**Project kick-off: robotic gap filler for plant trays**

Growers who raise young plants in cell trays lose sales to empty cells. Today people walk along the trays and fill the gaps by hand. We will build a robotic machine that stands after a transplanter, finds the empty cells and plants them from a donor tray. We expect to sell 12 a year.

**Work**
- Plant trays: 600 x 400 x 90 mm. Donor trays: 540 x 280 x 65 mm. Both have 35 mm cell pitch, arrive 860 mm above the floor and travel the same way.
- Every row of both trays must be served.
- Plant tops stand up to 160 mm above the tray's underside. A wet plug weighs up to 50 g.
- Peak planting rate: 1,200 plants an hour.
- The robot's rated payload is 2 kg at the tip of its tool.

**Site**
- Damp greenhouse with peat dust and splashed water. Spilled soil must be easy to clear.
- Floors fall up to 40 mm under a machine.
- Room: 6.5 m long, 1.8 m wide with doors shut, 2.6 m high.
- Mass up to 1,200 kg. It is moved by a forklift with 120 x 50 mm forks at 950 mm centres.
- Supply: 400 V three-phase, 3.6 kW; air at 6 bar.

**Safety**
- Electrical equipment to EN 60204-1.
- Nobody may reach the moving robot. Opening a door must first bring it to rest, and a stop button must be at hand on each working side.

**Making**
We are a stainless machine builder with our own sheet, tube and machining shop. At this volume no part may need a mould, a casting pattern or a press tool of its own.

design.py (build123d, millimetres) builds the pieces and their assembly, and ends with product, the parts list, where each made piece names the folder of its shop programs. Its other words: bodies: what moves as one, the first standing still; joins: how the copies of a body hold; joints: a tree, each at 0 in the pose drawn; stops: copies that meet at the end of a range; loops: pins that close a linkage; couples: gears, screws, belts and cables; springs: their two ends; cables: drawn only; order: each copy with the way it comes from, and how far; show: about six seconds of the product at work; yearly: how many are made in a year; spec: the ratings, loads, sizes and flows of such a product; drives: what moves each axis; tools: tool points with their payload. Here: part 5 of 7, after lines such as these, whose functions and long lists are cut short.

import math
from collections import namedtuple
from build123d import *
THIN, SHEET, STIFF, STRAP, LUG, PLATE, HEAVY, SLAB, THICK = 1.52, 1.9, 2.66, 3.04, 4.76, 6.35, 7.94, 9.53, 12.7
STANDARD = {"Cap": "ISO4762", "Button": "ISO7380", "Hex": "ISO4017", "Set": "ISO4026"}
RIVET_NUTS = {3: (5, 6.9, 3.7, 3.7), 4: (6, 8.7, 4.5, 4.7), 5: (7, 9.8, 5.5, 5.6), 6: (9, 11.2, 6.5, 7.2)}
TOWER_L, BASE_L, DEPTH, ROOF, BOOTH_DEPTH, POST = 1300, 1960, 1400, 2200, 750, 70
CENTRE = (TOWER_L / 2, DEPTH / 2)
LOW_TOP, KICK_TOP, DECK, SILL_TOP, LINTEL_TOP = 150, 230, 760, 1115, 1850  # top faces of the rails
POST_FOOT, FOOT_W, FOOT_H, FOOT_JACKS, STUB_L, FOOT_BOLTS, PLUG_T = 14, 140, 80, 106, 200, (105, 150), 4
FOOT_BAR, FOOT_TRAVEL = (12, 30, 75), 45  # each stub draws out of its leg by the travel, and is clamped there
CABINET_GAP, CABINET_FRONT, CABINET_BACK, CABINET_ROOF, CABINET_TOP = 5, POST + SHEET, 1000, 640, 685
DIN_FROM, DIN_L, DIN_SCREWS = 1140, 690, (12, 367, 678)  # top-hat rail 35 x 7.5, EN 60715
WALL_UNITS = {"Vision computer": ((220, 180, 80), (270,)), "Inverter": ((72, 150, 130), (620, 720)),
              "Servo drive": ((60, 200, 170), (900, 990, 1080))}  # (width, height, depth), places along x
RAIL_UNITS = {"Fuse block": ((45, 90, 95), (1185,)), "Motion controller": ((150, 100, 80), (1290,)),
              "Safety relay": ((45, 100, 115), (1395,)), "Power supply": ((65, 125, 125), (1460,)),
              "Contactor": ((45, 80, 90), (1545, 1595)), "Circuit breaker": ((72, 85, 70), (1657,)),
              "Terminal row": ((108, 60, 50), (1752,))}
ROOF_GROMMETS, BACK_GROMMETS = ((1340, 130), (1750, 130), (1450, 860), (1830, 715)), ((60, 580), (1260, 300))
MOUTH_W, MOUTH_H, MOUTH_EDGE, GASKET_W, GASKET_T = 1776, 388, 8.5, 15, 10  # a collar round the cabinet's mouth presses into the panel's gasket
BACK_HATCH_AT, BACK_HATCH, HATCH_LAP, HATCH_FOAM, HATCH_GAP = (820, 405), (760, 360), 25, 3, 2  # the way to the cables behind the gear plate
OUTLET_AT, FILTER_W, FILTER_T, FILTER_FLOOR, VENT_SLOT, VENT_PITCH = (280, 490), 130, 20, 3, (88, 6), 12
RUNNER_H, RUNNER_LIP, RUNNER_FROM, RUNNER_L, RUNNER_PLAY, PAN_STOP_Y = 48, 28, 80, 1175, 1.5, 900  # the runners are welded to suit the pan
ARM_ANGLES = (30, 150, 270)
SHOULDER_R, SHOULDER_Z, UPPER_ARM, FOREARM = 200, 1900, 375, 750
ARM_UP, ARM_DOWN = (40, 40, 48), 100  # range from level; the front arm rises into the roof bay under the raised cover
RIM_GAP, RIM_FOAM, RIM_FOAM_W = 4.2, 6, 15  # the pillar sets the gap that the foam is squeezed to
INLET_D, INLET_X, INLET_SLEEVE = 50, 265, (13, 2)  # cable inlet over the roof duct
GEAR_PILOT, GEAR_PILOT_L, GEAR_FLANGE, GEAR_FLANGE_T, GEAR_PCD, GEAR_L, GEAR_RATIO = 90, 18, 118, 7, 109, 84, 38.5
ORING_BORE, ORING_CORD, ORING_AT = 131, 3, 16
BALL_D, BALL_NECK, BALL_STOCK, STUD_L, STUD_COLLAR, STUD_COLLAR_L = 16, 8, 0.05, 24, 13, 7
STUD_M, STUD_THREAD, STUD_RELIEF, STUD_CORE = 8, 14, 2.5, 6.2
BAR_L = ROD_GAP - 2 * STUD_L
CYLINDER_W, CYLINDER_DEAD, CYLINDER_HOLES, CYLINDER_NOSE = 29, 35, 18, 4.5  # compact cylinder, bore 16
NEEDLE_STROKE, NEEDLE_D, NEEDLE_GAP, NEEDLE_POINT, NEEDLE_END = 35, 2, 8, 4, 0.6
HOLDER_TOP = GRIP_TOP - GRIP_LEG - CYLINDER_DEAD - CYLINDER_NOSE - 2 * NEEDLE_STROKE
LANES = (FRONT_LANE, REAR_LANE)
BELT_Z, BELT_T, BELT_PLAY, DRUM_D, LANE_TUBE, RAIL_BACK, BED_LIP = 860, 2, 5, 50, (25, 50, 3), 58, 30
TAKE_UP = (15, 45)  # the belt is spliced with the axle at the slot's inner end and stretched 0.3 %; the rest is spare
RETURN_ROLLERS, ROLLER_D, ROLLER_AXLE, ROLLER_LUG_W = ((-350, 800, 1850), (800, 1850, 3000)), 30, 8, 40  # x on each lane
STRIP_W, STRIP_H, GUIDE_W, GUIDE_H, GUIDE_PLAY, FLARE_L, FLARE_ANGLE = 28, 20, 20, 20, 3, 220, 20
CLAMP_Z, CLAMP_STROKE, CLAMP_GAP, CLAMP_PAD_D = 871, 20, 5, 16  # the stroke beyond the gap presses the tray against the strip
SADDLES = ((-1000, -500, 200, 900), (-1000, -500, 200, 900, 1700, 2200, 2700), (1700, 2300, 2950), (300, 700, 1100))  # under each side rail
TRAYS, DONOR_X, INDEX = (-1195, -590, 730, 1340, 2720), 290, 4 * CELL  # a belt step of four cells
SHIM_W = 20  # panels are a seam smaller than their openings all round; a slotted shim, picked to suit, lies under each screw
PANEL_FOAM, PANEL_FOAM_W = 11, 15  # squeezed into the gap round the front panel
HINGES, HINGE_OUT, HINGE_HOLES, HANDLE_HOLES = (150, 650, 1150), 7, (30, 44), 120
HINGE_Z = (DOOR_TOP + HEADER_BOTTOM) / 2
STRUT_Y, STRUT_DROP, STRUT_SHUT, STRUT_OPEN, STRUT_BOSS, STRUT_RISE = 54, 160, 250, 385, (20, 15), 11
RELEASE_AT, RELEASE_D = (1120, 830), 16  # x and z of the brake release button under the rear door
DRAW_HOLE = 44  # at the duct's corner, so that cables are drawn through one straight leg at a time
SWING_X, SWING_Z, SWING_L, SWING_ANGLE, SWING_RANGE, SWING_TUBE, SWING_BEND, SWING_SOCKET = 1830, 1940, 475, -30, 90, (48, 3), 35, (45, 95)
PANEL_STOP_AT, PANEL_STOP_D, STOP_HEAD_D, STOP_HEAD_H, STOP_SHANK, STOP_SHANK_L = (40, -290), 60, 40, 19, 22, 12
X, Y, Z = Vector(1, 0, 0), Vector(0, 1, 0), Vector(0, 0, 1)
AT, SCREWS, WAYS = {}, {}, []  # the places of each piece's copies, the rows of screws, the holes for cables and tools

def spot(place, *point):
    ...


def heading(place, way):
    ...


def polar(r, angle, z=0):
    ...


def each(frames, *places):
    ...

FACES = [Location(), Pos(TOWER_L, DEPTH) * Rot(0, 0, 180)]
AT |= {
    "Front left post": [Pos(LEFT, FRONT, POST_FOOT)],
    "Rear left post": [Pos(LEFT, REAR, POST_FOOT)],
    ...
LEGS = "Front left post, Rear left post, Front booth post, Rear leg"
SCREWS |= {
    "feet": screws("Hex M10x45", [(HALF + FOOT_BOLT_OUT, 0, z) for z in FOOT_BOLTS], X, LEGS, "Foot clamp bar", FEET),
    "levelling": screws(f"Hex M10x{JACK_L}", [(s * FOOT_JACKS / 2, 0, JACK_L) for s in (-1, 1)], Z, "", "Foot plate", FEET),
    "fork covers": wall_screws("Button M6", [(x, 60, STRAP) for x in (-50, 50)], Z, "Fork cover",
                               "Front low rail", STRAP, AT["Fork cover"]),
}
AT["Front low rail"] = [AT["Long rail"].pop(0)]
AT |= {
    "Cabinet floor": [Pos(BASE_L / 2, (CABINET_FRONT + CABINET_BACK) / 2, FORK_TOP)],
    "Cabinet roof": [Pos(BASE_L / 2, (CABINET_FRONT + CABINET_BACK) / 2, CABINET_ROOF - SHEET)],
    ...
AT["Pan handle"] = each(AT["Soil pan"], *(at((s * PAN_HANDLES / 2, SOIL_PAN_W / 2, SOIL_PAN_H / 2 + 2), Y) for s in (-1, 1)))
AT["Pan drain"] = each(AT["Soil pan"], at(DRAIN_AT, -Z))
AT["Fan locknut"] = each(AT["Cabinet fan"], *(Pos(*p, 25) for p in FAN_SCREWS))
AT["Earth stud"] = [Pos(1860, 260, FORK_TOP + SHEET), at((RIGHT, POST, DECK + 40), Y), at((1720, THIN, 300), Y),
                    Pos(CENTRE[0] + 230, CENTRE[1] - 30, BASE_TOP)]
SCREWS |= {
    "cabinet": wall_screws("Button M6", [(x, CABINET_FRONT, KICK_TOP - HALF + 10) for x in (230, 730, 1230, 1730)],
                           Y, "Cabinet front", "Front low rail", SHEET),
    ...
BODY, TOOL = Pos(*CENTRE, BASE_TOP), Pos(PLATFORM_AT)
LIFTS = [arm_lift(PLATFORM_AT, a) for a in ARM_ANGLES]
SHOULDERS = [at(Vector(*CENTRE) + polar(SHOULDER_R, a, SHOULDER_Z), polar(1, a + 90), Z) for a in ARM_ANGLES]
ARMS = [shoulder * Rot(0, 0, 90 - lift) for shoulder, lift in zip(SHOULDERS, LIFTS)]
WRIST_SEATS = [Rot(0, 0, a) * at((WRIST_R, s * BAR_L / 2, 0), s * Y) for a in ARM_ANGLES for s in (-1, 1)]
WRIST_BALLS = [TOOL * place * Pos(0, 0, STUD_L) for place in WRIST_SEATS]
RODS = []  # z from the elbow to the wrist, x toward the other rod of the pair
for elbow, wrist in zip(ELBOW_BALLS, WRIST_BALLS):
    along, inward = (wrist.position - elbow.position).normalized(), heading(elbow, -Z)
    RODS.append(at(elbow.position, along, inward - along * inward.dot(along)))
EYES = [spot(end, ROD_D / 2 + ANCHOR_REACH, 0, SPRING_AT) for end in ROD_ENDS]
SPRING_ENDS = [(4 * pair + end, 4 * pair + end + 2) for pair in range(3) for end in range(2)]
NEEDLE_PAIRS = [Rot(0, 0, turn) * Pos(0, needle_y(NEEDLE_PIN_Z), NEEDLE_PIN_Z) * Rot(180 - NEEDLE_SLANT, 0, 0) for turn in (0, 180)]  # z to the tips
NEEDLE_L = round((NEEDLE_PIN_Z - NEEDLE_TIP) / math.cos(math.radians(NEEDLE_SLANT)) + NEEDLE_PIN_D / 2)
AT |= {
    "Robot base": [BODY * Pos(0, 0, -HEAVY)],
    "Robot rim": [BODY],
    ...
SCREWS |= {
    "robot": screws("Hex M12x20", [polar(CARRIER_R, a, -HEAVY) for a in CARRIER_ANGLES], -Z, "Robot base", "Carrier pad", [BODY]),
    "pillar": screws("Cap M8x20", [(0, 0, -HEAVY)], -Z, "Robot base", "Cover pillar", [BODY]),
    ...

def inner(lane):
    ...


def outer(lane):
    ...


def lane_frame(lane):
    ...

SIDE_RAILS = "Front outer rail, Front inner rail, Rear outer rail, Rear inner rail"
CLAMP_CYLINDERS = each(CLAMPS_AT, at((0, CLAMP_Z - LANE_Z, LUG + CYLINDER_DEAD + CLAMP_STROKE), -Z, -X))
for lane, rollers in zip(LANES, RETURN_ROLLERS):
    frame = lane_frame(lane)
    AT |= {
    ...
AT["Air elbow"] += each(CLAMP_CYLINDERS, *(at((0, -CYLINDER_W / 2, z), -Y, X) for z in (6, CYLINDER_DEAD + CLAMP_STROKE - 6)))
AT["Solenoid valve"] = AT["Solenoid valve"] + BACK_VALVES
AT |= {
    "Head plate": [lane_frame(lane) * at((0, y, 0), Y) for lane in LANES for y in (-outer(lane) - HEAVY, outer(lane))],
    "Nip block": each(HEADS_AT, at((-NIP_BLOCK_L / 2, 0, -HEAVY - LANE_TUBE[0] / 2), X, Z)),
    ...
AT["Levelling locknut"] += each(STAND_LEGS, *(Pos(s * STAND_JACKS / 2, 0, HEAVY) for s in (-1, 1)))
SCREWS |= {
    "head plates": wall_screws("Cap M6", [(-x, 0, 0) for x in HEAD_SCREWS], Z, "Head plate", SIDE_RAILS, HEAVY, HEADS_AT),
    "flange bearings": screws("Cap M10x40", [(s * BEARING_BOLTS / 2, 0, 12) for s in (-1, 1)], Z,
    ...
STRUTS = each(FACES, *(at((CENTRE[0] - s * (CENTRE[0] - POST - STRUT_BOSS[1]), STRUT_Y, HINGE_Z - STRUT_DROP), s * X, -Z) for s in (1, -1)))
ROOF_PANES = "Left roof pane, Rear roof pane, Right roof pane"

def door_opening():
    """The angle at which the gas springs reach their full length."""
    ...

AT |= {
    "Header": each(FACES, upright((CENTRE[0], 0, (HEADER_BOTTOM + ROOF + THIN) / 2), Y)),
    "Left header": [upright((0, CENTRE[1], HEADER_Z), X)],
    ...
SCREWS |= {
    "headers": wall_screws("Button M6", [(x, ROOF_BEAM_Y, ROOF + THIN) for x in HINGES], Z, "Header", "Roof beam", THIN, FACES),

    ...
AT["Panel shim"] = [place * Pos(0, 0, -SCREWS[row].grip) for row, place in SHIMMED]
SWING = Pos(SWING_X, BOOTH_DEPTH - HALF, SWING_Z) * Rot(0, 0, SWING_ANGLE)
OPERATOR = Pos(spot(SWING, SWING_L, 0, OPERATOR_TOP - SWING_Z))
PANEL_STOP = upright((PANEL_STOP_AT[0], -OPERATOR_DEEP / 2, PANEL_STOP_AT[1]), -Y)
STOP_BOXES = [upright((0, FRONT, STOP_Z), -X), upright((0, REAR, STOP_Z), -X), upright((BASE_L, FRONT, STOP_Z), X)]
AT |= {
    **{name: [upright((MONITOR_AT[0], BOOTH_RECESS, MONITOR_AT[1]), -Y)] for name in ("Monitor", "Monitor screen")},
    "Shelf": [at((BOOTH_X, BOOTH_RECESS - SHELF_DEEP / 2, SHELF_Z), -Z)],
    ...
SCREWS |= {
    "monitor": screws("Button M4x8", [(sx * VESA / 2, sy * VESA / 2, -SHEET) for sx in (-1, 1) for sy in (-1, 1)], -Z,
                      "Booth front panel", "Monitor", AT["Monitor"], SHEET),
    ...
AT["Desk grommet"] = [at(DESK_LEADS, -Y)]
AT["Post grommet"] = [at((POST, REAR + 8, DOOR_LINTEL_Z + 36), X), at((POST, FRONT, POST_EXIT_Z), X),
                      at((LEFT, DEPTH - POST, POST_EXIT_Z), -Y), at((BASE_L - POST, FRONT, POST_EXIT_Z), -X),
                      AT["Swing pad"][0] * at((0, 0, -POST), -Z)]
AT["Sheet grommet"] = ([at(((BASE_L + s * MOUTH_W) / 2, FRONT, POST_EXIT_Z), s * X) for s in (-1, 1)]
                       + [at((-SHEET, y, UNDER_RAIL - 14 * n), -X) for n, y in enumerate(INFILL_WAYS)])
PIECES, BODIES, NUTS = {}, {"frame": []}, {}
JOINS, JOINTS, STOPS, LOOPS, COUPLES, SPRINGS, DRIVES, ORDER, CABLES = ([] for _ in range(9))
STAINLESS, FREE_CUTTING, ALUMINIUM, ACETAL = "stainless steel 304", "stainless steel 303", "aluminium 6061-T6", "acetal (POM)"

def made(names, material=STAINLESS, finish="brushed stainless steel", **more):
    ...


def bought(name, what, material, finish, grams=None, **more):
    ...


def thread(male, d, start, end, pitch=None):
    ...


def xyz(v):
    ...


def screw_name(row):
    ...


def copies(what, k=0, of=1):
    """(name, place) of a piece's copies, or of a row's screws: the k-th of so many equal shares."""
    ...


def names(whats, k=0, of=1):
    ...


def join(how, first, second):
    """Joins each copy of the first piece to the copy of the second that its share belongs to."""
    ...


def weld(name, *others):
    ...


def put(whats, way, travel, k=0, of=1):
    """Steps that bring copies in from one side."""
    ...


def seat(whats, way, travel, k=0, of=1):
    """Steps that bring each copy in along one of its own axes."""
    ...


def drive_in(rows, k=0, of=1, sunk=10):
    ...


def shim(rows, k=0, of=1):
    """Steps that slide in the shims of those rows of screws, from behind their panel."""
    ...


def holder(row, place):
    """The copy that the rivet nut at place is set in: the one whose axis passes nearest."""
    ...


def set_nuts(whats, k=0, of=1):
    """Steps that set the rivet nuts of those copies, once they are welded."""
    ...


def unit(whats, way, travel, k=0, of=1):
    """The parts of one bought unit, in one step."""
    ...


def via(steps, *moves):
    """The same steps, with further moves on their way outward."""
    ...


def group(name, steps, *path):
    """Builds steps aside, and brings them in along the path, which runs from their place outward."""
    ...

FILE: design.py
def cable(d, finish, *points):
    """A cable along straight runs with bends between them. A body's name among the points holds for those after it."""
    body, corners = "frame", []
    for point in points:
        if isinstance(point, str):
            body = point
        else:
            corners.append((body, Vector(point)))
    ways = [(b - a).normalized() for (_, a), (_, b) in zip(corners, corners[1:])]
    through = [(*corners[0], ways[0])]
    for (body, corner), before, after in zip(corners[1:], ways, ways[1:]):
        lead = 3.6 * d * math.tan(math.radians(before.get_angle(after) / 2))
        through += [(body, corner - before * lead, before), (body, corner + after * lead, after)] if lead > 1 else [(body, corner, after)]
    through.append((*corners[-1], ways[-1]))
    CABLES.append({"d": d, "finish": finish, "through": [[body, xyz(point), xyz(way)] for body, point, way in through]})


# Screws and studs of the robot, the gripper, the clamps and the belt drives go in with thread locker.
for d, (_, length, threaded, _) in RIVET_NUTS.items():
    AT[f"Rivet nut M{d}"] = []
    bought(f"Rivet nut M{d}", f"blind rivet nut M{d}, small countersunk head, sheet 0.5-3, stainless", STAINLESS, "stainless steel",
           threads=[thread(False, d, (0, 0, threaded - length), (0, 0, -length))])
for row in SCREWS.values():
    AT.setdefault(screw_name(row), []).extend(row.places)
    bought(screw_name(row), f"{STANDARD[row.kind]} M{row.d}x{row.length}", STAINLESS, "stainless steel")
    for place in each(row.places, Pos(0, 0, -row.grip)) * row.nuts:
        AT[f"Rivet nut M{row.d}"].append(place)
        name, wall = names(f"Rivet nut M{row.d}")[-1], holder(row, place)
        NUTS.setdefault(wall, []).append((name, place))
        JOINS.append([name, wall, "crimp"])

# Frame
UPPER_POSTS = "Front tower post, Rear tower post, Rear booth post"
LEFT_RAILS, TOWER_RAILS = "Left low rail, Left sill rail, Left lintel, Left top rail", "Right sill rail, Right lintel, Right top rail"
ROOF_BEAMS, BOOTH_RAILS = ("Roof beam, Rear carrier beam, Roof stub, Right carrier beam, Left carrier beam, Roof brace",
                           "Booth front rail, Booth rear rail, Booth side rail")
made(f"{LEGS}, {UPPER_POSTS}, {LEFT_RAILS}, {TOWER_RAILS}, {ROOF_BEAMS}, {BOOTH_RAILS}")
made("Long rail, Front low rail, Right low rail, Deck rail, Right deck rail, Door lintel, Carrier pad, Fork pocket, Fork cover, Foot plate, Foot stub")
bought("Foot locknut", "ISO4032 M10", STAINLESS, "stainless steel")
bought("Levelling locknut", "ISO4035 M10", STAINLESS, "stainless steel")
made("Foot clamp bar", threads=[thread(False, 10, *((s * FOOT_BAR[0] / 2, 0, z - AT["Foot clamp bar"][0].position.Z) for s in (1, -1)))
                                for z in FOOT_BOLTS])
bought("Post plug", "tube end plug for tube 70 x 70 x 3", "polyethylene", "grey plastic", 26)
for rail in [*names(LEFT_RAILS), "Deck rail-1"]:
    weld(rail, "Front left post-1", "Rear left post-1")
for rail in names(TOWER_RAILS):
    weld(rail, "Front tower post-1", "Rear tower post-1")
for rail in names("Roof beam, Rear carrier beam"):
    weld(rail, "Left top rail-1", "Right top rail-1")
for pocket in names("Fork pocket"):
    weld(pocket, "Front low rail-1", "Long rail-2")
weld("Front left post-1", "Front low rail-1", "Long rail-1", "Door lintel-1")
weld("Rear left post-1", "Long rail-2", "Long rail-3", "Door lintel-2")
weld("Front booth post-1", "Front low rail-1", "Long rail-1", "Right low rail-1", "Right deck rail-1",
     "Booth front rail-1", "Booth side rail-1")
weld("Rear leg-1", "Long rail-2", "Long rail-3", "Right low rail-1", "Right deck rail-1")
weld("Deck rail-2", "Long rail-1", "Long rail-3")
weld("Front tower post-1", "Long rail-1", "Door lintel-1", "Booth front rail-1")
weld("Rear tower post-1", "Long rail-3", "Door lintel-2")
weld("Rear booth post-1", "Right deck rail-1", "Booth rear rail-1", "Booth side rail-1")
weld("Booth rear rail-1", "Right lintel-1")
weld("Roof stub-1", "Left top rail-1", "Left carrier beam-1", "Roof brace-1")
weld("Right carrier beam-1", "Roof beam-1", "Right top rail-1", "Carrier pad-1")
weld("Rear carrier beam-1", "Roof brace-1", "Carrier pad-2")
weld("Left carrier beam-1", "Roof beam-1", "Carrier pad-3")
join("weld", "Foot stub", "Foot plate")
join("press", "Post plug", f"{LEGS}, {UPPER_POSTS}")  # the plugs grip by their ribs, which are drawn as a plain spigot
for k in range(4):
    ORDER += group(f"foot {k + 1}", put("Foot plate, Foot stub", Z, 30, k, 4) + put("Levelling locknut", Z, 10, k, 6)
                   + drive_in("levelling", k, 4), 50 * Z)
TUBES = f"{LEGS}, Front low rail, Long rail, Right low rail, Right deck rail, Deck rail, {LEFT_RAILS}"
TUBES += f", {UPPER_POSTS}, {TOWER_RAILS}, Door lintel, {BOOTH_RAILS}, {ROOF_BEAMS}"
WELDMENT = put(TUBES, Z, 100) + put("Fork pocket, Carrier pad", -Z, 50)
# The clamp bars hang loose on their bolts while the frame is lowered on to the stubs; the locknuts draw them tight once it is level.
frame_steps = group("weldment", WELDMENT, 300 * Z) + put("Foot clamp bar", -Z, STUB_L) + seat("Foot locknut", Z, 10) + drive_in("feet")
ORDER += group("frame", frame_steps, 300 * Z) + set_nuts(TUBES)
ORDER += seat("Post grommet", Z, 25)[1:4] + put("Post plug", Z, 30) + put("Fork cover", -Y, 30) + drive_in("fork covers")

# Switch cabinet
made("Cabinet floor, Cabinet roof, Cabinet left end, Cabinet right end, Cabinet front, Collar rail, Collar stile, Cabinet hatch")
made("Soil pan, Pan drain, Pan runner")
made("Gear plate", "galvanised steel DX51D", "zinc steel")
MAIN_SWITCH, GLAND = "main switch 400 V 32 A, 3-pole, lockable, plate 64 x 64", "cable gland M25 with locknut"
bought("Top hat rail", "DIN rail 35 x 7.5, EN 60715", "mild steel S235", "zinc steel", 210)
bought("Vision computer", "fanless vision computer 24 V 60 W, two PoE camera ports", "aluminium", "dark grey paint", 2800)
bought("Inverter", "frequency inverter 400 V 0.37 kW 1.3 A, encoder input, safe torque off", "PC-ABS V0", "grey plastic", 1000)
bought("Servo drive", "servo drive 400 V 1 kW, 2.9 A, 9 A peak, 24 V logic, EtherCAT, quick stop, safe torque off", "PC-ABS V0", "black plastic", 1900)
bought("Motion controller", "motion controller and PLC 24 V 20 W, EtherCAT, 16 inputs, 16 outputs 2 A, DIN rail clip",
       "PC-ABS V0", "black plastic", 700)
bought("Safety relay", "two-channel safety controller 24 V 4 W, instant and delayed outputs, two-pole brake output 2 A, DIN rail clip",
       "PA6 V0", "yellow plastic", 300)
bought("Power supply", "power supply 400 V to 24 V 20 A 480 W, DIN rail clip", "aluminium", "aluminium", 1000)
bought("Contactor", "contactor 400 V 18 A, 3-pole, 24 V coil, DIN rail clip", "PA6 V0", "grey plastic", 360)
bought("Circuit breaker", "circuit breaker 400 V 16 A, 4-pole, with type B residual current trip, DIN rail clip",
       "PA6 V0", "white plastic", 480)
bought("Fuse block", "electronic fuse 24 V, six channels of 1 to 8 A, DIN rail clip", "PA6 V0", "grey plastic", 170)
bought("Terminal row", "terminal blocks 4 mm2, 32 A, row of 18 with earth, DIN rail clip", "PA6 V0", "grey plastic", 190)
bought("Main switch", MAIN_SWITCH, "PA6 V0", "black plastic", 170)
bought("Main switch handle", MAIN_SWITCH, "PA6", "red plastic", 36)
bought("Cabinet fan", "fan 120 x 25, 24 V 4 W", "PBT", "black plastic", 160)
bought("Supply gland", GLAND, "PA6", "grey plastic", 18, threads=[thread(True, 25, (0, 0, 0), (0, 0, -10), 1.5)])
bought("Gland nut", GLAND, "PA6", "grey plastic", 3, threads=[thread(False, 25, (0, 0, -SHEET), (0, 0, -SHEET - 5), 1.5)])
bought("Earth stud", "earth weld stud M6 with large flange, toothed washer, nut and cable lugs", STAINLESS, "stainless steel", 12)
bought("Fan locknut", "ISO10511 M4", STAINLESS, "stainless steel")
bought("Air filter", f"louvred filter {FILTER_W} x {FILTER_W} for a 120 fan, mat G3, IP54", "ABS V0", "grey plastic", 110)
bought("Sealing washer", "bonded sealing washer M6, stainless with EPDM", STAINLESS, "stainless steel")
bought("Cabinet gasket", f"self-adhesive sealing strip {GASKET_W} x {GASKET_T}, closed-cell EPDM foam", "foam", "black rubber", 110)
bought("Hatch gasket", f"self-adhesive sealing strip {HATCH_LAP} x {HATCH_FOAM}, closed-cell EPDM foam", "foam", "black rubber", 30)
bought("Sheet grommet", "membrane grommet 20 x 16 x 2", "rubber EPDM", "black rubber", 2)
bought("Pan handle", "bow handle, holes 120 apart", "PA6-GF30", "black plastic", 70)
bought("Grommet", "membrane grommet for a 40 mm hole, six cables to 8 mm", "rubber EPDM", "black rubber", 10)
bought("Air service unit", "air filter regulator G1/4, 6 bar, with gauge, 24 V dump valve and pressure switch",
       "aluminium", "grey paint", 750)
for end in names("Cabinet left end, Cabinet right end"):
    weld(end, "Cabinet floor-1", "Cabinet roof-1")
weld("Cabinet roof-1", "Cabinet floor-1")
weld("Cabinet front-1", *names("Cabinet floor, Cabinet roof, Cabinet left end, Cabinet right end, Collar rail, Collar stile"))
join("weld", "Pan runner", "Cabinet roof")
join("weld", "Pan drain", "Soil pan")
join("glue", "Cabinet gasket, Hatch gasket", "Front panel, Cabinet floor")
join("snap", "Sheet grommet", "Collar stile, Hood infill, Hood infill")
join("weld", "Earth stud", "Cabinet floor, Front booth post, Front panel, Robot base")
join("clamp", ", ".join(RAIL_UNITS), "Top hat rail")
join("snap", "Grommet", ", ".join(["Cabinet roof"] * len(ROOF_GROMMETS) + ["Cabinet floor"] * len(BACK_GROMMETS)))
PAN_TRAVEL = round(PAN_STOP_Y - SCREWS["pan stops"].d / 2 - CABINET_FRONT - THIN, 2)
BODIES["soil pan"] = names("Soil pan, Pan drain, Pan handle, pan handles") + [nut for nut, _ in NUTS["Soil pan-1"]]
JOINTS.append({"name": "soil pan", "type": "slide", "on": "frame", "moves": "soil pan", "at": xyz(AT["Soil pan"][0].position),
               "axis": [0, 1, 0], "range": [0, PAN_TRAVEL]})
STOPS += [{"joint": "soil pan", "at": end, "between": ["Soil pan-1", stop]}
          for end, stop in ((0, "Cabinet front-1"), (PAN_TRAVEL, names("pan stops")[0]))]
plate_steps = put("Gear plate", -Y, 30) + set_nuts("Gear plate")
unit_steps = (group("rail units", put("Top hat rail", -Y, 30) + put(", ".join(RAIL_UNITS), X, DIN_L), -500 * Y) + drive_in("top hat rail", sunk=500)
              + put(", ".join(WALL_UNITS), -Y, 500) + drive_in(", ".join(WALL_UNITS).lower()))
THROUGH_MOUTH = -200 * X, -600 * Y
cabinet_steps = (put("Cabinet floor, Cabinet roof, Pan runner", Z, 50) + put("Cabinet left end", -X, 30) + put("Cabinet right end", X, 30)
                 + group("gear plate", plate_steps, -500 * Y) + put("Earth stud", Z, 20, 0, 4)
                 + put("Cabinet front, Collar rail, Collar stile", -Y, 30) + set_nuts("Cabinet floor")
                 + put("Sealing washer", Z, 20) + drive_in("gear plate top, gear plate foot")
                 + via(put("Cabinet fan", -X, 40), *THROUGH_MOUTH) + seat("Air filter", Z, 30) + drive_in("fan, air outlet", sunk=20)
                 + via(seat("Fan locknut", Z, 15), *THROUGH_MOUTH) + seat("Grommet", Z, 15) + seat("Sheet grommet", Z, 15, 0, 2)
                 + put("Main switch handle, Supply gland", X, 30) + via(put("Main switch", -X, 30), *THROUGH_MOUTH)
                 + put("Gland nut", -X, 30) + drive_in("main switch") + unit_steps)
ORDER += group("cabinet", cabinet_steps, POST * Y, -2000 * X) + drive_in("cabinet") + put("Earth stud", Y, 20, 1, 4)
ORDER += (put("Air service unit, Hatch gasket, Cabinet hatch", Y, 30) + put("Solenoid valve", Y, 30)[1:]
          + drive_in("air unit, clamp valves, cabinet hatch"))
pan_steps = put("Soil pan, Pan drain", -Z, 40) + set_nuts("Soil pan") + put("Pan handle", Y, 30) + drive_in("pan handles", sunk=40)
ORDER += group("soil pan", pan_steps, DEPTH * Y) + drive_in("pan stops", sunk=DECK)

# Delta robot and gripper
made("Robot base, Robot rim, Robot cover, Motor housing flange, Motor housing, Motor housing neck, Rod tube, Stripper")
made("Cover pillar", FREE_CUTTING)
made("Hanger, Motor housing cap, Arm hub, Arm tube, Elbow, Tool neck, Gripper frame, Needle holder", ALUMINIUM, "anodised aluminium")
made("Needle pin", "phosphor bronze", "bronze")
made("Rod end", ALUMINIUM, "grey anodised aluminium")
made("Platform", ALUMINIUM, "grey anodised aluminium",
     threads=[thread(False, STUD_M, p.position, spot(p, 0, 0, -STUD_THREAD - STUD_RELIEF)) for p in WRIST_SEATS])
made("Elbow bar", FREE_CUTTING, threads=[thread(False, STUD_M, (0, 0, s * BAR_L / 2), (0, 0, s * (BAR_L / 2 - STUD_THREAD - STUD_RELIEF)))
                                         for s in (-1, 1)])
made("Ball stud", "stainless steel 420", "polished stainless steel",
     threads=[thread(True, STUD_M, (0, 0, -STUD_L - STUD_RELIEF), (0, 0, -STUD_L - STUD_THREAD))])
made("Hub cap, Ball cup", ACETAL, "black plastic")
made("Needle guide", ACETAL, "#8fa9c4 plastic")
made("Needle", "stainless spring steel 301", "stainless steel")
made("Rod spring", finish="stainless steel")
made("Junction board", "FR4", "green")
GEARBOX = "low-backlash planetary gearbox 38.5:1, output flange ISO 9409-1-50, 130 N m, 200 N m peak"
SERVO = "AC servo motor 400 V 1 kW 3000 rpm 3.2 N m, 80 mm flange, 24 V holding brake, absolute encoder"
NEEDLE_AIR = f"compact air cylinder 16 x {NEEDLE_STROKE}, inside thread M4, with magnetic switch"
bought("Gearbox housing", GEARBOX, "steel", "#2a4f9c paint", 1900)
bought("Gearbox bearing", GEARBOX, "bearing steel 100Cr6", "bright steel", 330)
bought("Gearbox output", GEARBOX, "steel", "bright steel", 1150)
bought("Gearbox input", GEARBOX, "steel", "bright steel", 220)
bought("Servo case", SERVO, "aluminium", "black paint", 900)
bought("Servo stator", SERVO, "silicon steel and copper", "copper", 1300)
bought("Servo rotor", SERVO, "steel with neodymium magnets", "steel", 900)
bought("Servo brake", SERVO, "steel", "zinc steel", 500)
bought("Servo encoder", SERVO, "PBT-GF30", "black plastic", 70)
bought("Servo bearing", SERVO, "bearing steel 100Cr6", "bright steel", 69)
bought("Shoulder seal", "rotary shaft seal 63 x 85 x 10, type A, nbr", "rubber NBR", "black rubber", 55)
bought("Cap seal", f"ORING {ORING_BORE}x{ORING_CORD}", "rubber NBR", "black rubber")
bought("Rim seal", f"self-adhesive sealing strip {RIM_FOAM_W} x {RIM_FOAM}, closed-cell EPDM foam", "foam", "black rubber", 25)
bought("Neck sleeve", "sleeve grommet for a 46 mm bore, 22 long", "rubber EPDM", "black rubber", 12)
bought("Line grommet", "grommet for a 16 mm hole, three lines of 4 mm", "rubber EPDM", "black rubber", 3)
bought("Hanger dowel", "ISO2338 8x20", STAINLESS, "stainless steel")
bought("Hanger diamond pin", "diamond locating pin 8 x 20, shank 10 p6, head 7.96 with 1.6 mm lands", STAINLESS, "stainless steel", 9.5)
bought("Hub dowel", "diamond locating pin 6 x 16, shank 6 p6, head 5.96 with 1.6 mm lands", STAINLESS, "stainless steel", 3)
bought("Tool dowel", "ISO2338 5x12", STAINLESS, "stainless steel")
bought("Board standoff", "hexagon standoff M3 x 8, male and female", "brass", "nickel", 1.6,
       threads=[thread(True, 3, (0, 0, 0), (0, 0, -6))])
bought("Solenoid valve", "pneumatic solenoid valve 5/2, M5, 24 V DC 2.5 W, push-in ports", "aluminium", "aluminium", 110)
bought("Spring anchor", "spring anchor screw M4 with eye", STAINLESS, "stainless steel", 2,
       threads=[thread(True, 4, (0, 0, 0), (0, 0, -10))])
bought("Needle cylinder", NEEDLE_AIR, "aluminium", "aluminium", 125,
       threads=[thread(False, 5, (0, -CYLINDER_W / 2, z), (0, 5 - CYLINDER_W / 2, z)) for z in (6, CYLINDER_DEAD + NEEDLE_STROKE - 6)])
bought("Needle piston", NEEDLE_AIR, "stainless steel", "stainless steel", 26)
bought("Needle switch", NEEDLE_AIR, "PA6", "black plastic", 4)
bought("Air elbow", "one-way flow control valve, meter-out, swivelling push-in elbow M5, 4 mm tube, 10 bar", "PBT", "#2f6db5 plastic", 7,
       threads=[thread(True, 5, (0, 0, 0), (0, 0, -4))])
bought("Arm clip", "hose clip for tube 40, three lines of 4 mm", "PA6", "grey plastic", 2)
bought("Rod clip", "hose clip for tube 16, three lines of 4 mm", "PA6", "grey plastic", 1)

JOINS += [[clip, tube, "clamp"] for clips, tube in (("Arm clip", "Arm tube-1"), ("Rod clip", "Rod tube-1")) for clip in names(clips)]
weld("Robot rim-1", "Robot base-1")
join("weld", "Motor housing flange", "Motor housing")
join("weld", "Motor housing neck", "Motor housing")
# Round dowels (m6) and shaft seals (0.3 oversize) are drawn at their nominal size
for first, second in (("Hanger dowel", "Hanger"), ("Hanger diamond pin", "Hanger"), ("Shoulder seal", "Hanger"), ("Hub dowel", "Arm hub"),
                      ("Ball cup", "Rod end"), ("Tool dowel", "Tool neck")):
    join("press", first, second)
for first, second in (("Arm tube", "Arm hub"), ("Elbow", "Arm tube"), ("Elbow bar", "Elbow"), ("Rod end", "Rod tube")):
    join("glue", first, second)  # epoxy, cured in a jig that sets the length
join("glue", "Rim seal", "Robot cover")
join("press", "Neck sleeve", "Motor housing neck")
join("snap", "Line grommet", "Robot base")
join("clamp", "Gearbox input", "Servo rotor")
# Flange sealant closes the joints of the motor housings and of the duct; it is no piece

BODIES["platform"] = (names("Platform, Tool dowel, Tool neck, Gripper frame, Needle cylinder, Needle switch, Needle guide, Stripper, tool, gripper frame, needle cylinder, needle guide, stripper") + names("Ball stud", 1, 2) + names("Air elbow")[:2])
BODIES["needles"] = names("Needle piston, Needle holder, needle holder")
for k, (shoulder, lift) in enumerate(zip(SHOULDERS, LIFTS)):
    n, axis = k + 1, {"at": xyz(shoulder.position), "axis": xyz(heading(shoulder, Z))}
    BODIES[f"arm {n}"] = (names("Gearbox output, Arm hub, Hub dowel, Hub cap, Arm tube, Elbow, Elbow bar, hub, hub cap, elbow", k, 3)
                          + names("Ball stud", k, 6))
    BODIES[f"rotor {n}"] = names("Servo rotor, Gearbox input, clamping hub", k, 3)
    JOINTS.append({"name": f"shoulder {n}", "type": "hinge", "on": "frame", "moves": f"arm {n}", **axis,
                   "range": [round(lift - ARM_UP[k], 1), round(lift + ARM_DOWN, 1)]})
    JOINTS.append({"name": f"motor {n}", "type": "hinge", "on": "frame", "moves": f"rotor {n}", **axis})
    COUPLES.append({"follows": f"motor {n}", "drive": f"shoulder {n}", "ratio": GEAR_RATIO,
                    "between": [f"Gearbox input-{n}", f"Gearbox output-{n}"], "unit": True})
    DRIVES.append({"joint": f"shoulder {n}", "by": [f"Servo stator-{n}", f"Servo rotor-{n}"], "rated": 110,
                   "peak": 200, "speed": 467, "brake": True})
for k, rod in enumerate(RODS):
    n, wrist = k + 1, xyz(WRIST_BALLS[k].position)
    BODIES[f"rod {n}"] = names("Rod tube, Rod end, Ball cup, Spring anchor", k, 6)
    JOINTS.append({"name": f"elbow {n}", "type": "ball", "on": f"arm {k // 2 + 1}", "moves": f"rod {n}",
                   "at": xyz(rod.position), "axis": xyz(heading(rod, Z))})
    if k == 0:
        JOINTS.append({"name": "wrist", "type": "ball", "on": "rod 1", "moves": "platform", "at": wrist, "axis": xyz(heading(rod, Z))})
    else:
        LOOPS.append({"type": "ball", "between": [f"rod {n}", "platform"], "at": wrist, "axis": xyz(heading(rod, Z))})
BODIES["arm 1"] += names("Arm clip")
BODIES["rod 1"] += names("Rod clip")
for name, (a, b) in zip(names("Rod spring"), SPRING_ENDS):  # each hooks into two eyes and pulls the cups on to their balls with 86 N
    SPRINGS.append({"copy": name, "from": [f"rod {a // 2 + 1}", xyz(EYES[a])], "to": [f"rod {b // 2 + 1}", xyz(EYES[b])]})
    BODIES[f"rod {a // 2 + 1}"].append(name)
JOINTS.append({"name": "needles", "type": "slide", "on": "platform", "moves": "needles", "at": xyz(spot(TOOL, 0, 0, HOLDER_TOP)),
               "axis": [0, 0, 1], "range": [0, NEEDLE_STROKE]})
STOPS += [{"joint": "needles", "at": end, "between": ["Needle piston-1", "Needle cylinder-1"]} for end in (0, NEEDLE_STROKE)]
DRIVES.append({"joint": "needles", "by": ["Needle cylinder-1", "Needle piston-1"], "rated": 90, "peak": 120, "speed": 300})
for k, pair in enumerate(each([TOOL], *NEEDLE_PAIRS)):
    body = f"needle pair {k + 1}"
    BODIES[body] = names("Needle pin, Needle, needles", k, 2)
    JOINTS.append({"name": body, "type": "slide", "on": "platform", "moves": body, "at": xyz(pair.position), "axis": xyz(heading(pair, -Z))})
    LOOPS.append({"type": "slot", "between": ["needles", body], "at": xyz(pair.position), "axis": [1, 0, 0], "along": [0, 1, 0]})

body_steps = (put("Robot base, Robot rim, Cover pillar, Board standoff, Junction board", Z, 100) + put("Solenoid valve", Z, 100, 0, 3)
              + drive_in("pillar, board, gripper valve"))
body_steps += put("Earth stud", Z, 100, 3, 4) + put("Line grommet", Z, 100)
for k, shoulder in enumerate(SHOULDERS):
    out = heading(shoulder, Z)
    drive_steps = (seat("Hanger, Hanger dowel, Hanger diamond pin", Z, 30, k, 3)
                   + unit("Gearbox housing, Gearbox bearing, Gearbox output, Gearbox input", out, 60, k, 3)
                   + drive_in("gearbox", k, 3) + seat("Shoulder seal", -Z, 20, k, 3)
                   + unit("Servo case, Servo stator, Servo rotor, Servo brake, Servo encoder, Servo bearing", out, 50, k, 3)
                   + drive_in("servo, clamping hub, gearbox plug", k, 3, 45)
                   + group(f"motor housing {k + 1}", seat("Motor housing flange, Motor housing, Motor housing neck", Z, 30, k, 3),
                           out * 300) + drive_in("motor housing", k, 3))
    body_steps += group(f"drive {k + 1}", drive_steps, -300 * Z) + drive_in("hanger", k, 3) + put("Neck sleeve", Z, 100, k, 3)
    # The leads are fed down the neck and plugged in at the open end of the housing before its cap goes on.
    body_steps += group(f"housing cap {k + 1}", seat("Motor housing cap, Cap seal", -Z, 20, k, 3), out * 40) + drive_in("housing cap", k, 3)
ORDER += group("robot body", body_steps, -700 * Z, -1300 * Y) + drive_in("robot")
for k, arm in enumerate(ARMS):
    arm_steps = (seat("Arm hub, Hub dowel, Arm tube", Z, 60, k, 3) + seat("Arm clip", Z, UPPER_ARM) * (k == 0)
                 + seat("Elbow, Elbow bar", Z, 60, k, 3) + drive_in("elbow", k, 3) + seat("Ball stud", Z, 20, k, 6))
    ORDER += (group(f"upper arm {k + 1}", arm_steps, heading(arm, -Z) * 15, -500 * Z) + drive_in("hub", k, 3, 35)
              + seat("Hub cap", Z, 35, k, 3) + drive_in("hub cap", k, 3))
gripper_steps = (put("Gripper frame", Z, 10) + unit("Needle cylinder, Needle piston, Needle switch", -Z, 150) + drive_in("needle cylinder")
                 + seat("Air elbow", Z, 10)[:2] + put("Needle holder", -Z, 30) + drive_in("needle holder")
                 + put("Needle pin", X, 30) + put("Needle guide, Stripper", -Z, 30) + drive_in("needle guide, stripper")
                 + seat("Needle", -Z, NEEDLE_L + 10) + drive_in("needles")
                 + put("Tool neck, Tool dowel", Z, 20) + drive_in("gripper frame")
                 + put("Platform", Z, 20) + drive_in("tool") + seat("Ball stud", Z, 20, 1, 2))
ORDER += group("gripper", gripper_steps, -900 * Y)
for k, rod in enumerate(RODS):
    rod_steps = (seat("Rod tube", Z, 40, k, 6) + seat("Rod clip", Z, FOREARM) * (k == 0) + seat("Rod end", -Z, 40, k, 6)
                 + seat("Ball cup, Spring anchor", Z, 15, k, 6))
    ORDER += group(f"forearm rod {k + 1}", rod_steps, heading(rod, -X) * 12, polar(30, ARM_ANGLES[k // 2]), -350 * Z)
ORDER += [{"put": [name], "from": xyz(polar(1, ARM_ANGLES[k // 2])), "travel": 30} for k, name in enumerate(names("Rod spring"))]

# Belt lanes
made(f"{SIDE_RAILS}, Front bed, Rear bed, Head plate, Torque arm, Lane bracket, Apron, Outrigger arm, Outrigger brace, Entry flare, Clamp bracket, Photocell stalk")
made("Front idler, Rear idler, Front outrigger plate, Rear outrigger plate, Stand gusset, Stand leg, Stand tie, Stand foot, Stand stub")
made("Front drum, Rear drum, Front axle, Rear axle", FREE_CUTTING)
made("Idler end, Tail block, Nip block, Torque stay, Guide post", ALUMINIUM, "anodised aluminium")
made("Roller lug, Tray stop")
made("Wear strip, Lead strip", "HDPE", "white plastic")
made("Skirt", "HDPE", "black plastic")
made("Clamp pad", ACETAL, "white plastic")
made("Guide rod", FREE_CUTTING, threads=[thread(True, 6, (0, 0, -2), (0, 0, 1 - GUIDE_W))])
WORM, UCFL, CLAMP_AIR = ("worm gear motor 400 V 0.18 kW, 20:1, 70 rpm, 17 N m, hollow shaft 14, with encoder",
                         "oval flanged bearing unit UCFL204, stainless, shaft 20, bolts 90 apart",
                         f"compact air cylinder 16 x {CLAMP_STROKE}, inside thread M4, magnetic piston")
bought("Gear motor", WORM, "aluminium", "light grey paint", 5200)
bought("Gear motor shaft", WORM, "steel and bronze", "bright steel", 330)
bought("Flange bearing", UCFL, STAINLESS, "stainless steel", 390)
bought("Bearing insert", UCFL, "stainless steel 420", "bright steel", 72)
bought("Strip washer", "ISO7089 M6", STAINLESS, "stainless steel")
bought("Stand washer", "ISO7089 M8", STAINLESS, "stainless steel")
bought("Cable saddle", "weld-on cable saddle with tie, stainless", STAINLESS, "stainless steel", 5)
bought("Arm plug", "tube end plug for tube 40 x 40 x 3", "polyethylene", "grey plastic", 9)
bought("Drum key", "parallel key DIN6885 A 5 x 5 x 25, steel C45", "steel C45", "bright steel", 4.7)
bought("Idler inner ring", "BEARING 6004", "stainless steel 420", "bright steel")
bought("Idler outer ring", "BEARING 6004", "stainless steel 420", "bright steel")
bought("Guide lever", "clamping lever M6 x 12, lever 45 mm", "zinc", "black powder coat", 36,
       threads=[thread(True, 6, (0, 0, 12), (0, 0, 0))])
bought("Clamp cylinder", CLAMP_AIR, "aluminium", "aluminium", 81,
       threads=[thread(False, 5, (0, -CYLINDER_W / 2, z), (0, 5 - CYLINDER_W / 2, z)) for z in (6, CYLINDER_DEAD + CLAMP_STROKE - 6)])
bought("Clamp piston", CLAMP_AIR, "stainless steel", "stainless steel", 14)
bought("Photocell", "photoelectric sensor 24 V 30 mA, PNP, IP67", "PBT", "grey plastic", 20)
bought("Plant tray", "plant tray 600 x 400 on skids, 176 cells", "PP", "#262626 plastic", 1400, prop=True)
bought("Donor tray", "plug tray 540 x 280, 105 cells", "PP", "#262626 plastic", 600, prop=True)
for n, (tray, place) in enumerate(copies("Plant tray") + copies("Donor tray"), 1):
    BODIES[f"tray {n}"] = [tray]
    JOINTS.append({"name": f"tray {n}", "type": "slide", "on": "frame", "moves": f"tray {n}", "at": xyz(place.position),
                   "axis": [-1, 0, 0], "range": [0, INDEX], "loose": True,
                   "after": {f"tray {ahead}": INDEX for ahead in range(1, n)}})
join("press", "Idler inner ring", "Front axle, Rear axle")
join("press", "Idler outer ring", "Idler end")
join("glue", "Idler end", "Front idler, Rear idler")
join("press", "Arm plug", "Outrigger arm")
join("weld", "Outrigger brace", "Outrigger arm")
join("weld", "Entry flare", "Front guide, Rear guide")
join("weld", "Cable saddle", ", ".join(rail for rail, xs in zip(SIDE_RAILS.split(", "), SADDLES) for _ in xs))
join("weld", "Stand leg", "Stand tie")
join("weld", "Stand stub", "Stand foot")

for k, lane in enumerate(LANES):
    name, low, frame, inward = lane.name, lane.name.lower(), lane_frame(lane), Y * lane.way
    made(f"{name} guide", threads=[thread(False, 6, (-GUIDE_W / 2, 0, x - lane.guide[0]), (GUIDE_W / 2, 0, x - lane.guide[0]))
                                   for x in lane.guide_posts])
    bought(f"{name} belt", f"PVC conveyor belt {lane.belt} x {BELT_T}, spliced endless, {round(2 * (lane.span - TAKE_UP[0]) + math.pi * DRUM_D)} long",
           "rubber", "#e4e4e0 rubber")
    for sheet in names(f"{name} bed"):
        weld(sheet, f"{name} outer rail-1", f"{name} inner rail-1")
    BODIES[f"{low} drum"] = [f"{name} drum-1"] + names("Bearing insert, bearing inserts, Drum key, Gear motor shaft", k, 2)
    BODIES[f"{low} idler"] = [f"{name} idler-1"] + names("Idler end, Idler outer ring", k, 2)
    BODIES[f"{low} clamp"] = names("Clamp piston, Clamp pad, clamp pads", k, 2)
    for part, x in (("drum", 0), ("idler", -lane.span)):
        JOINTS.append({"name": f"{low} {part}", "type": "hinge", "on": "frame", "moves": f"{low} {part}",
                       "at": xyz(spot(frame, x, 0, 0)), "axis": [0, 1, 0]})
    JOINTS.append({"name": f"{low} clamp", "type": "slide", "on": "frame", "moves": f"{low} clamp", "at": xyz(CLAMP_CYLINDERS[k].position),
                   "axis": xyz(inward), "range": [0, CLAMP_STROKE]})
    # With a tray before it, the clamp stops on the tray; the end of its stroke is the stop of the empty lane.
    STOPS += [{"joint": f"{low} clamp", "at": end, "between": names("Clamp piston, Clamp cylinder", k, 2)} for end in (0, CLAMP_STROKE)]
    COUPLES.append({"follows": f"{low} idler", "drive": f"{low} drum", "between": [f"{name} idler-1", f"{name} drum-1"],
                    "belt": f"{name} belt-1"})
    DRIVES.append({"joint": f"{low} drum", "by": names("Gear motor, Gear motor shaft", k, 2), "rated": 17, "peak": 30, "speed": 420})
    DRIVES.append({"joint": f"{low} clamp", "by": names("Clamp cylinder, Clamp piston", k, 2), "rated": 90, "peak": 120, "speed": 100})
    weld(f"{name} outrigger plate-1", *names("Outrigger arm", k, 2))
    weld(f"{name} outrigger plate-2", *names("Outrigger brace", k, 2))
    ORDER += (group(f"{low} outrigger", put(f"{name} outrigger plate", X, 30) + put("Outrigger arm, Outrigger brace", X, 30, k, 2)
                    + set_nuts("Outrigger arm", k, 2) + put("Arm plug", X, 30, k, 2), 100 * X) + drive_in(f"{name} outrigger"))
    tail_steps = put(f"{name} axle, {name} idler", Y, 500)
    lane_steps = put(f"{name} outer rail, {name} inner rail, {name} bed", Z, 80) + set_nuts(f"{name} outer rail, {name} inner rail")
    lane_steps += ([{"put": [saddle for saddle, place in copies("Cable saddle") if abs(place.position.Y - lane.y) < outer(lane)],
                     "from": [0, 0, -1], "travel": 20}] + put(f"{name} drum", Z, 80))
    for j, out in enumerate((-inward, inward), 2 * k):
        tail_steps += (put("Idler end", out, 60, j, 4) + unit("Idler inner ring, Idler outer ring", out, 50, j, 4)
                       + put("Tail block", out, 30, j, 4))
        lane_steps += put("Nip block, Head plate", out, 160, j, 4) + unit("Flange bearing, Bearing insert", out, 130, j, 4)
    lane_steps += (drive_in("head plates, flange bearings, bearing inserts", k, 2)
                   + group(f"{low} tail", tail_steps + drive_in("belt tension", k, 2), X * (-100 * lane.way))
                   + drive_in("tail blocks", k, 2)
                   + [{"put": [f"{name} belt-1"], "in_place": "wound"}] + seat("Drum key, Torque stay", Z, 15, k, 2)
                   + group(f"{low} gear motor", unit("Gear motor, Gear motor shaft", inward, 10, k, 2)
                           + put("Torque arm", -inward, 20, k, 2) + drive_in("torque arms", k, 2), inward * 80)
                   + drive_in("torque stays", k, 2))
    lane_steps += put("Lane bracket", -inward, 30, 2 * k, 4) + drive_in("bracket sides", 2 * k, 4)
    roller = f"return roller {ROLLER_D} x {2 * inner(lane) - 4:.0f}, sealed bearings, stainless axle {ROLLER_AXLE} with spacer sleeves"
    bought(f"{name} return roller", roller, "PVC", "grey plastic", round(0.3 * lane.belt))
    bought(f"{name} roller axle", roller, STAINLESS, "stainless steel")
    for j, (copy, place) in enumerate(copies(f"{name} return roller")):
        body = f"{low} roller {j + 1}"
        BODIES[body] = [copy]
        JOINTS.append({"name": body, "type": "hinge", "on": "frame", "moves": body, "at": xyz(place.position), "axis": [0, 1, 0]})
        lane_steps += (unit(f"{name} return roller, {name} roller axle", -Z, 40, j, 3) + seat("Roller lug", Z, 20, 3 * k + j, 6)
                       + drive_in("roller lugs", 3 * k + j, 6))
    ORDER += (group(f"{low} lane", lane_steps, X * (lane.span * lane.way)) + put("Lane bracket", Z, 140, 2 * k + 1, 4)
              + drive_in("bracket sides", 2 * k + 1, 4))
    clamp_steps = (unit("Clamp cylinder, Clamp piston", inward, 10, k, 2) + put("Clamp bracket, Clamp pad", inward, 30, k, 2)
                   + drive_in("clamp cylinders, clamp pads", k, 2) + seat("Air elbow", Z, 10, k + 1, 3))
    ORDER += group(f"{low} tray clamp", clamp_steps, inward * -30, 150 * Z) + drive_in("clamp brackets", k, 2)
ORDER += put("Apron, Skirt", Z, 140) + via(drive_in("bracket feet"), 180 * Z) + drive_in("apron sides, apron feet, skirt")
ORDER += (seat("Photocell stalk, Photocell", Z, 30) + drive_in("stalks on rail, stalks on head, photocells")
          + put("Wear strip, Lead strip, Strip washer", Z, 40) + put("Tray stop", -X, 50) + drive_in("strips, lead strips, tray stop"))
for k, lane in enumerate(LANES):
    ORDER += group(f"{lane.name.lower()} guide", put(f"{lane.name} guide", X, 30) + put("Entry flare", Z, 30, k, 2), 4000 * X)
ORDER += seat("Guide rod", Z, 20) + seat("Guide post", -Y, 60)
ORDER += drive_in("posts on rail, posts on apron, posts on head") + seat("Guide lever", Z, 20)
stand_steps = put("Stand leg, Stand tie", X, 60) + set_nuts("Stand leg")
for k in range(2):
    foot_steps = put("Stand foot, Stand stub", Z, 30, k, 2) + put("Levelling locknut", Z, 10, 4 + k, 6) + drive_in("stand levelling", k, 2)
    stand_steps += group(f"stand foot {k + 1}", foot_steps, -220 * Z) + seat("Stand washer", Z, 10, k, 2)
ORDER += group("stand", stand_steps + drive_in("stand feet"), -400 * X) + seat("Stand gusset", Z, 30) + drive_in("gussets, stand legs")

# Panels, hood, window, doors and the cable duct
made("Header, Left header, Right header, Wall panel, Front panel, Booth front panel, Booth side panel, Booth rear panel, Booth roof, Hood")
made("Window rail, Window stile, Window pad, Door top rail, Door bottom rail, Door stile, Strut lug, Strut boss, Riser duct, Roof duct, Duct tab, Roof tab")
made("Front sill, Rear sill, Panel ear, Hood stiffener, Hood infill, Booth hatch, Rear tunnel")
made("Window pane, Door pane", "PC", "clear")
made(f"{ROOF_PANES}, Bay cover", "PC", "#2c2c2c plastic")
made("Bay spacer", FREE_CUTTING)
HINGE, STRUT = "stainless door hinge 50 x 62, pin 6", "stainless gas spring, rod 8, body 18, stroke 150, 385 long, 300 N, damped both ways, ball sockets"
bought("Fixed leaf", HINGE, STAINLESS, "stainless steel", 75)
bought("Door leaf", HINGE, STAINLESS, "stainless steel", 60)
bought("Strut tube", STRUT, STAINLESS, "stainless steel", 120)
bought("Strut rod", STRUT, STAINLESS, "chrome", 85)
bought("Strut stud", "ball stud 10, M6, for gas springs", STAINLESS, "stainless steel", 9,
       threads=[thread(True, 6, (0, 0, 0), (0, 0, -12.5))])
RELEASE = "push button 16 mm, 24 V, 2 NO, IP67"
bought("Release button", RELEASE, STAINLESS, "stainless steel", 18, threads=[thread(True, RELEASE_D, (0, 0, 0), (0, 0, -18), 1)])
bought("Release button nut", RELEASE, STAINLESS, "stainless steel", 4,
       threads=[thread(False, RELEASE_D, (0, 0, -SHEET), (0, 0, -SHEET - 5), 1)])
bought("Strut locknut", "ISO7040 M6", STAINLESS, "stainless steel")
bought("Panel seal", f"self-adhesive sealing strip {PANEL_FOAM_W} x {PANEL_FOAM}, closed-cell EPDM foam", "foam", "black rubber", 130)
bought("Door handle", "bow handle, holes 120 apart", "PA6-GF30", "black plastic", 70)
bought("Door switch", "coded safety door switch 24 V 5 W, two channels, with 500 N magnetic guard lock and cushioned door stop",
       "PBT", "grey plastic", 480)
bought("Door actuator", "coded actuator with armature plate for a safety door switch", "PBT", "grey plastic", 190)
bought("Duct plug", "tube end plug for tube 60 x 60 x 3", "polyethylene", "grey plastic", 19)
bought("Draw plug", f"blind grommet for a {DRAW_HOLE} mm hole", "rubber EPDM", "black rubber", 10)
bought("Inlet grommet", f"sleeve grommet for a {INLET_D} mm bore, {INLET_SLEEVE[0]} long", "rubber EPDM", "black rubber", 9)
bought("Panel shim", f"slotted shim {SHIM_W} x {SHIM_W} for M6, stainless, from a set of 0.5 to 4", STAINLESS, "stainless steel")
for stile in names("Window stile"):
    weld(stile, *names("Window rail"))
join("snap", "Draw plug", "Riser duct")
join("press", "Inlet grommet", "Robot base")
join("weld", "Strut boss", "Front left post, Front tower post, Rear tower post, Rear left post")
weld("Riser duct-1", *names("Roof duct, Duct tab"))
for k, (rail, beam) in enumerate((("Left top rail-1", "Roof beam-1"), ("Left top rail-1", "Rear carrier beam-1"),
                                  ("Right top rail-1", "Roof beam-1"))):
    *on_rail, on_beam = names("Roof tab", k, 3)
    weld(rail, *on_rail)
    weld(beam, on_beam)
join("weld", "Panel ear", "Front panel")
join("weld", "Hood stiffener", "Hood")
join("glue", "Panel seal", "Front low rail")
join("press", "Duct plug", "Roof duct")
WELDMENT += seat("Strut boss, Roof tab", Z, 30)
ORDER += (put("Left header", -X, 80) + shim("left header") + via(drive_in("left header"), POST * X) + put("Right header", X, 80)
          + put("Wall panel", -X, 80) + shim("right header, wall panels") + via(drive_in("right header"), -POST * X) + drive_in("wall panels"))
ORDER += (group("duct", put("Riser duct, Roof duct, Duct tab, Duct plug", -X, 70) + set_nuts("Roof duct"), 470 * X, 1300 * Z)
          + drive_in("duct tabs, duct end") + seat("Inlet grommet, Draw plug", Z, 100)
          + group("cover", put("Robot cover, Rim seal", -Z, 30), 60 * Z) + drive_in("cover"))
ORDER += (seat("Header, Front sill, Rear sill", -Z, 200) + drive_in("headers") + set_nuts("Front sill, Rear sill")
          + put("Door switch", Z, 40))
ORDER += put("Release button", Y, 40) + via(put("Release button nut", -Y, 95), 200 * Z)
for k, face in enumerate(FACES):
    door, out = ("front door", "rear door")[k], heading(face, -Y)
    for stile in names("Door stile", k, 2):
        weld(stile, *names("Door top rail, Door bottom rail", k, 2))
    BODIES[door] = (names("Door top rail, Door bottom rail, Door stile, Door pane, Door handle, Door actuator, Door leaf, Strut lug, door panes, handles, actuators, door leaves", k, 2) + names("Strut stud", k, 2)[::2] + names("Strut locknut", k, 2))
    BODIES[door] += [nut for rail in BODIES[door] for nut, _ in NUTS.get(rail, [])]
    JOINTS.append({"name": door, "type": "hinge", "on": "frame", "moves": door, "at": xyz(spot(face, CENTRE[0], -HINGE_OUT, HINGE_Z)),
                   "axis": xyz(heading(face, -X)), "range": [0, round(door_opening(), 2)],
                   "holds_by": names("Strut tube, Strut rod", 2 * k, 4)})
    STOPS.append({"joint": door, "at": 0, "between": names("Door actuator, Door switch", k, 2)})
    STOPS.append({"joint": door, "at": round(door_opening(), 2), "between": names("Strut tube, Strut rod", 2 * k, 4)})
    door_steps = (put("Door top rail, Door bottom rail, Door stile, Strut lug", -out, 50, k, 2)
                  + set_nuts("Door top rail, Door bottom rail", k, 2) + put("Door pane, Door actuator", -out, 50, k, 2)
                  + seat("Strut stud", Z, 20, k, 2)[::2] + seat("Strut locknut", Z, 20, k, 2) + put("Door handle", out, 30, k, 2)
                  + drive_in("door panes, actuators, handles", k, 2, 40))
    ORDER += shim("door sills", k, 2) + via(drive_in("door sills", k, 2), out * -60, 200 * Z)
    ORDER += drive_in("door switches", k, 2) + group(door, door_steps, out * 120)
    for j in range(3 * k, 3 * k + 3):
        ORDER += unit("Fixed leaf, Door leaf", out, 30, j, 6)
    ORDER += drive_in("fixed leaves, door leaves", k, 2) + via(seat("Strut stud", Z, 20, k, 2)[1::2], out * -POST)
    for j in (2 * k, 2 * k + 1):
        strut, tube, rod = STRUTS[j], f"strut tube {j + 1}", f"strut rod {j + 1}"
        weld(f"Strut lug-{j + 1}", f"Door stile-{3 * k + 1 + 2 * (j % 2)}")
        BODIES[tube], BODIES[rod] = [f"Strut tube-{j + 1}"], [f"Strut rod-{j + 1}"]
        JOINTS.append({"name": tube, "type": "hinge", "on": door, "moves": tube, "at": xyz(spot(strut, 0, 0, STRUT_RISE)),
                       "axis": xyz(heading(strut, Z))})
        JOINTS.append({"name": rod, "type": "slide", "on": tube, "moves": rod,
                       "at": xyz(spot(strut, 0, 0, STRUT_RISE)), "axis": [0, 0, -1]})
        LOOPS.append({"between": [rod, "frame"], "at": xyz(spot(strut, STRUT_SHUT, 0, STRUT_RISE)), "axis": xyz(heading(strut, Z))})
        ORDER += via(unit("Strut tube, Strut rod", heading(strut, Z), 30, j, 4), out * -POST)

# Operator station, stop buttons, beacon and cameras
made("Shelf, Camera bracket, Swing pad")
made("Swing tube", finish="polished stainless steel")
MONITOR, TOUCH, SWIVEL = ("stainless monitor 20 inch 24 V 25 W, VESA 100",
                          "operator panel 15 inch 24 V 20 W in a stainless case, four buttons, spare place M22 x 1",
                          "support arm top swivel with elbow for tube 48, friction brake and stops")
STOP, SIGNAL, VISION, KEYED = ("emergency stop box 68 x 68, 40 mm head, 2 NC, rear entry", "signal tower 45 mm, three LED tiers, 24 V 3 W",
                               "colour camera 5 MP with 6 mm lens and LED ring light, PoE 12 W", "key selector switch 22 mm, 24 V")
bought("Monitor", MONITOR, STAINLESS, "brushed stainless steel", 5600)
bought("Monitor screen", MONITOR, "PC", "#303030 plastic", 850)
PANEL_BUTTON = "emergency stop switch, 40 mm head, 2 NC, thread M22 x 1"
bought("Operator panel", TOUCH, STAINLESS, "brushed stainless steel", 8500,
       threads=[thread(False, STOP_SHANK, PANEL_STOP.position, spot(PANEL_STOP, 0, 0, -STOP_SHANK_L - 3), 1)])
bought("Operator screen", TOUCH, "PC", "#303030 plastic", 450)
bought("Panel stop collar", PANEL_BUTTON, "PA6", "yellow plastic", 30,
       threads=[thread(True, STOP_SHANK, (0, 0, 0), (0, 0, -STOP_SHANK_L), 1)])
bought("Panel stop head", PANEL_BUTTON, "PA6", "red plastic", 14)
bought("Keyboard", "sealed USB keyboard 5 V", "ABS", "#303030 plastic", 650)
bought("Mouse", "sealed USB mouse 5 V", "ABS", "#303030 plastic", 100)
bought("Key switch", KEYED, "PA6", "black plastic", 45, threads=[thread(True, 22, (0, 0, 0), (0, 0, -14), 1)])
bought("Key switch nut", KEYED, "PA6", "black plastic", 2, threads=[thread(False, 22, (0, 0, -SHEET), (0, 0, -SHEET - 5), 1)])
bought("Swing base", SWIVEL, STAINLESS, "polished stainless steel", 680)
bought("Swing elbow", SWIVEL, STAINLESS, "polished stainless steel", 1500)
bought("Panel elbow", "support arm elbow coupling for tube 48", STAINLESS, "polished stainless steel", 3100)
bought("Post grommet", "rubber grommet 20 x 16 x 3", "rubber EPDM", "black rubber", 2)
bought("Desk grommet", "rubber grommet 16 x 12 x 2", "rubber EPDM", "grey rubber", 1)
bought("Stop base", STOP, "ABS", "black plastic", 71)
bought("Stop lid", STOP, "ABS", "yellow plastic", 40)
bought("Stop collar", STOP, "PA6", "black plastic", 30)
bought("Stop head", STOP, "PA6", "red plastic", 14)
bought("Beacon foot", SIGNAL, "PC", "#23402c plastic", 45)
for colour, finish in (("green", "#3f8f45 plastic"), ("amber", "#d2b93c plastic"), ("red", "#a8404e plastic")):
    bought(f"Beacon {colour}", SIGNAL, "PC", finish, 40)
bought("Camera", VISION, "aluminium", "black paint", 190)
bought("Ring light", VISION, "aluminium", "white plastic", 210)
join("glue", "Monitor screen, Operator screen", "Monitor, Operator panel")  # bonded by their makers
join("weld", "Swing pad", "Booth rear rail")
WELDMENT += put("Swing pad", Z, 30)
join("rests", "Keyboard, Mouse", "Shelf")
OPERATOR_PARTS, BUTTON_PARTS = "Operator panel, Operator screen", "Panel stop collar, Panel stop head"
BODIES["panel arm"] = names(f"Swing elbow, Swing tube, Panel elbow, {OPERATOR_PARTS}, {BUTTON_PARTS}, swing tube, operator panel")
JOINTS.append({"name": "panel arm", "type": "hinge", "on": "frame", "moves": "panel arm", "at": xyz(SWING.position), "axis": [0, 0, 1],
               "range": [0, SWING_RANGE], "holds_by": ["Swing base-1", "Swing elbow-1"]})
STOPS += [{"joint": "panel arm", "at": end, "between": names("Swing elbow, swing stop")} for end in (0, SWING_RANGE)]
ORDER += via(put("Booth rear panel", -Y, 15), -60 * Z, -400 * Y) + shim("booth rear top, booth rear side")
ORDER += via(drive_in("booth rear top, booth rear side"), -60 * Z)
for k in range(2):
    ORDER += (group(f"camera {k + 1}", put("Camera bracket", Z, 10, k, 2) + unit("Camera, Ring light", -Z, 20, k, 2)
                    + drive_in("cameras", k, 2), -60 * Y, -150 * Z) + via(drive_in("camera brackets", k, 2), -300 * Y, -150 * Z))
ORDER += via(seat("Post grommet", Z, 25)[:1], -150 * Y, -200 * Z) + seat("Post grommet", Z, 25)[4:]
ORDER += (group("window frame", put("Window rail, Window stile", X, 50) + set_nuts("Window rail") + put("Window pane", X, 50)
                + drive_in("window pane"), -80 * X))
ORDER += put("Window pad", -X, 50) + drive_in("window", sunk=45)  # the pads are loose packers, cut from the plate that suits the gap
desk_steps = (put("Booth front panel", -Y, 70) + set_nuts("Booth front panel") + put("Desk grommet, Shelf, Key switch", -Y, 70)
              + unit("Monitor, Monitor screen", -Y, 50) + put("Key switch nut", Y, 50) + drive_in("monitor, shelf"))
ORDER += group("desk", desk_steps, -100 * Y) + shim("booth front") + via(drive_in("booth front"), 100 * Y)
ORDER += seat("Booth roof", -Z, 80) + shim("booth roof") + via(drive_in("booth roof"), -100 * Z, BOOTH_DEPTH * X)
ORDER += seat("Booth side panel", -Z, 80) + shim("booth side") + via(drive_in("booth side"), -POST * X) + set_nuts("Booth side panel")
ORDER += put("Booth hatch", X, 30) + drive_in("booth hatch") + put("Keyboard, Mouse", Z, 25)
swing_steps = (unit("Swing base, Swing elbow", Z, 30) + put("Swing tube, Panel elbow", heading(SWING, X), 70)
               + drive_in("swing stop, swing tube"))
ORDER += group("swing arm", swing_steps, 30 * Z) + drive_in("swing base")  # the arm is swung aside for the screw under it
ORDER += unit(OPERATOR_PARTS, -Z, 30) + [step for k in range(4) for step in drive_in("operator panel", k, 4)]
ORDER += unit(BUTTON_PARTS, heading(OPERATOR, -Y), 30) + seat("Stop base", Z, 30) + drive_in("stop boxes", sunk=30)
for k, box in enumerate(STOP_BOXES):
    ORDER += unit("Stop lid, Stop collar, Stop head", heading(box, Z), 30, k, 3)
ORDER += unit("Beacon foot, Beacon green, Beacon amber, Beacon red", Z, 30) + drive_in("beacon") + put("Panel seal", -Y, 60)
ORDER += group("front panel", put("Front panel, Panel ear", -Y, 20) + put("Earth stud", Y, 20, 2, 4) + put("Cabinet gasket", Y, 80), -90 * Y)
ORDER += drive_in("front panel")
ORDER += via(put("Hood infill", -X, 10), -350 * Z) + drive_in("hood infill") + seat("Sheet grommet", Z, 15, 1, 2)
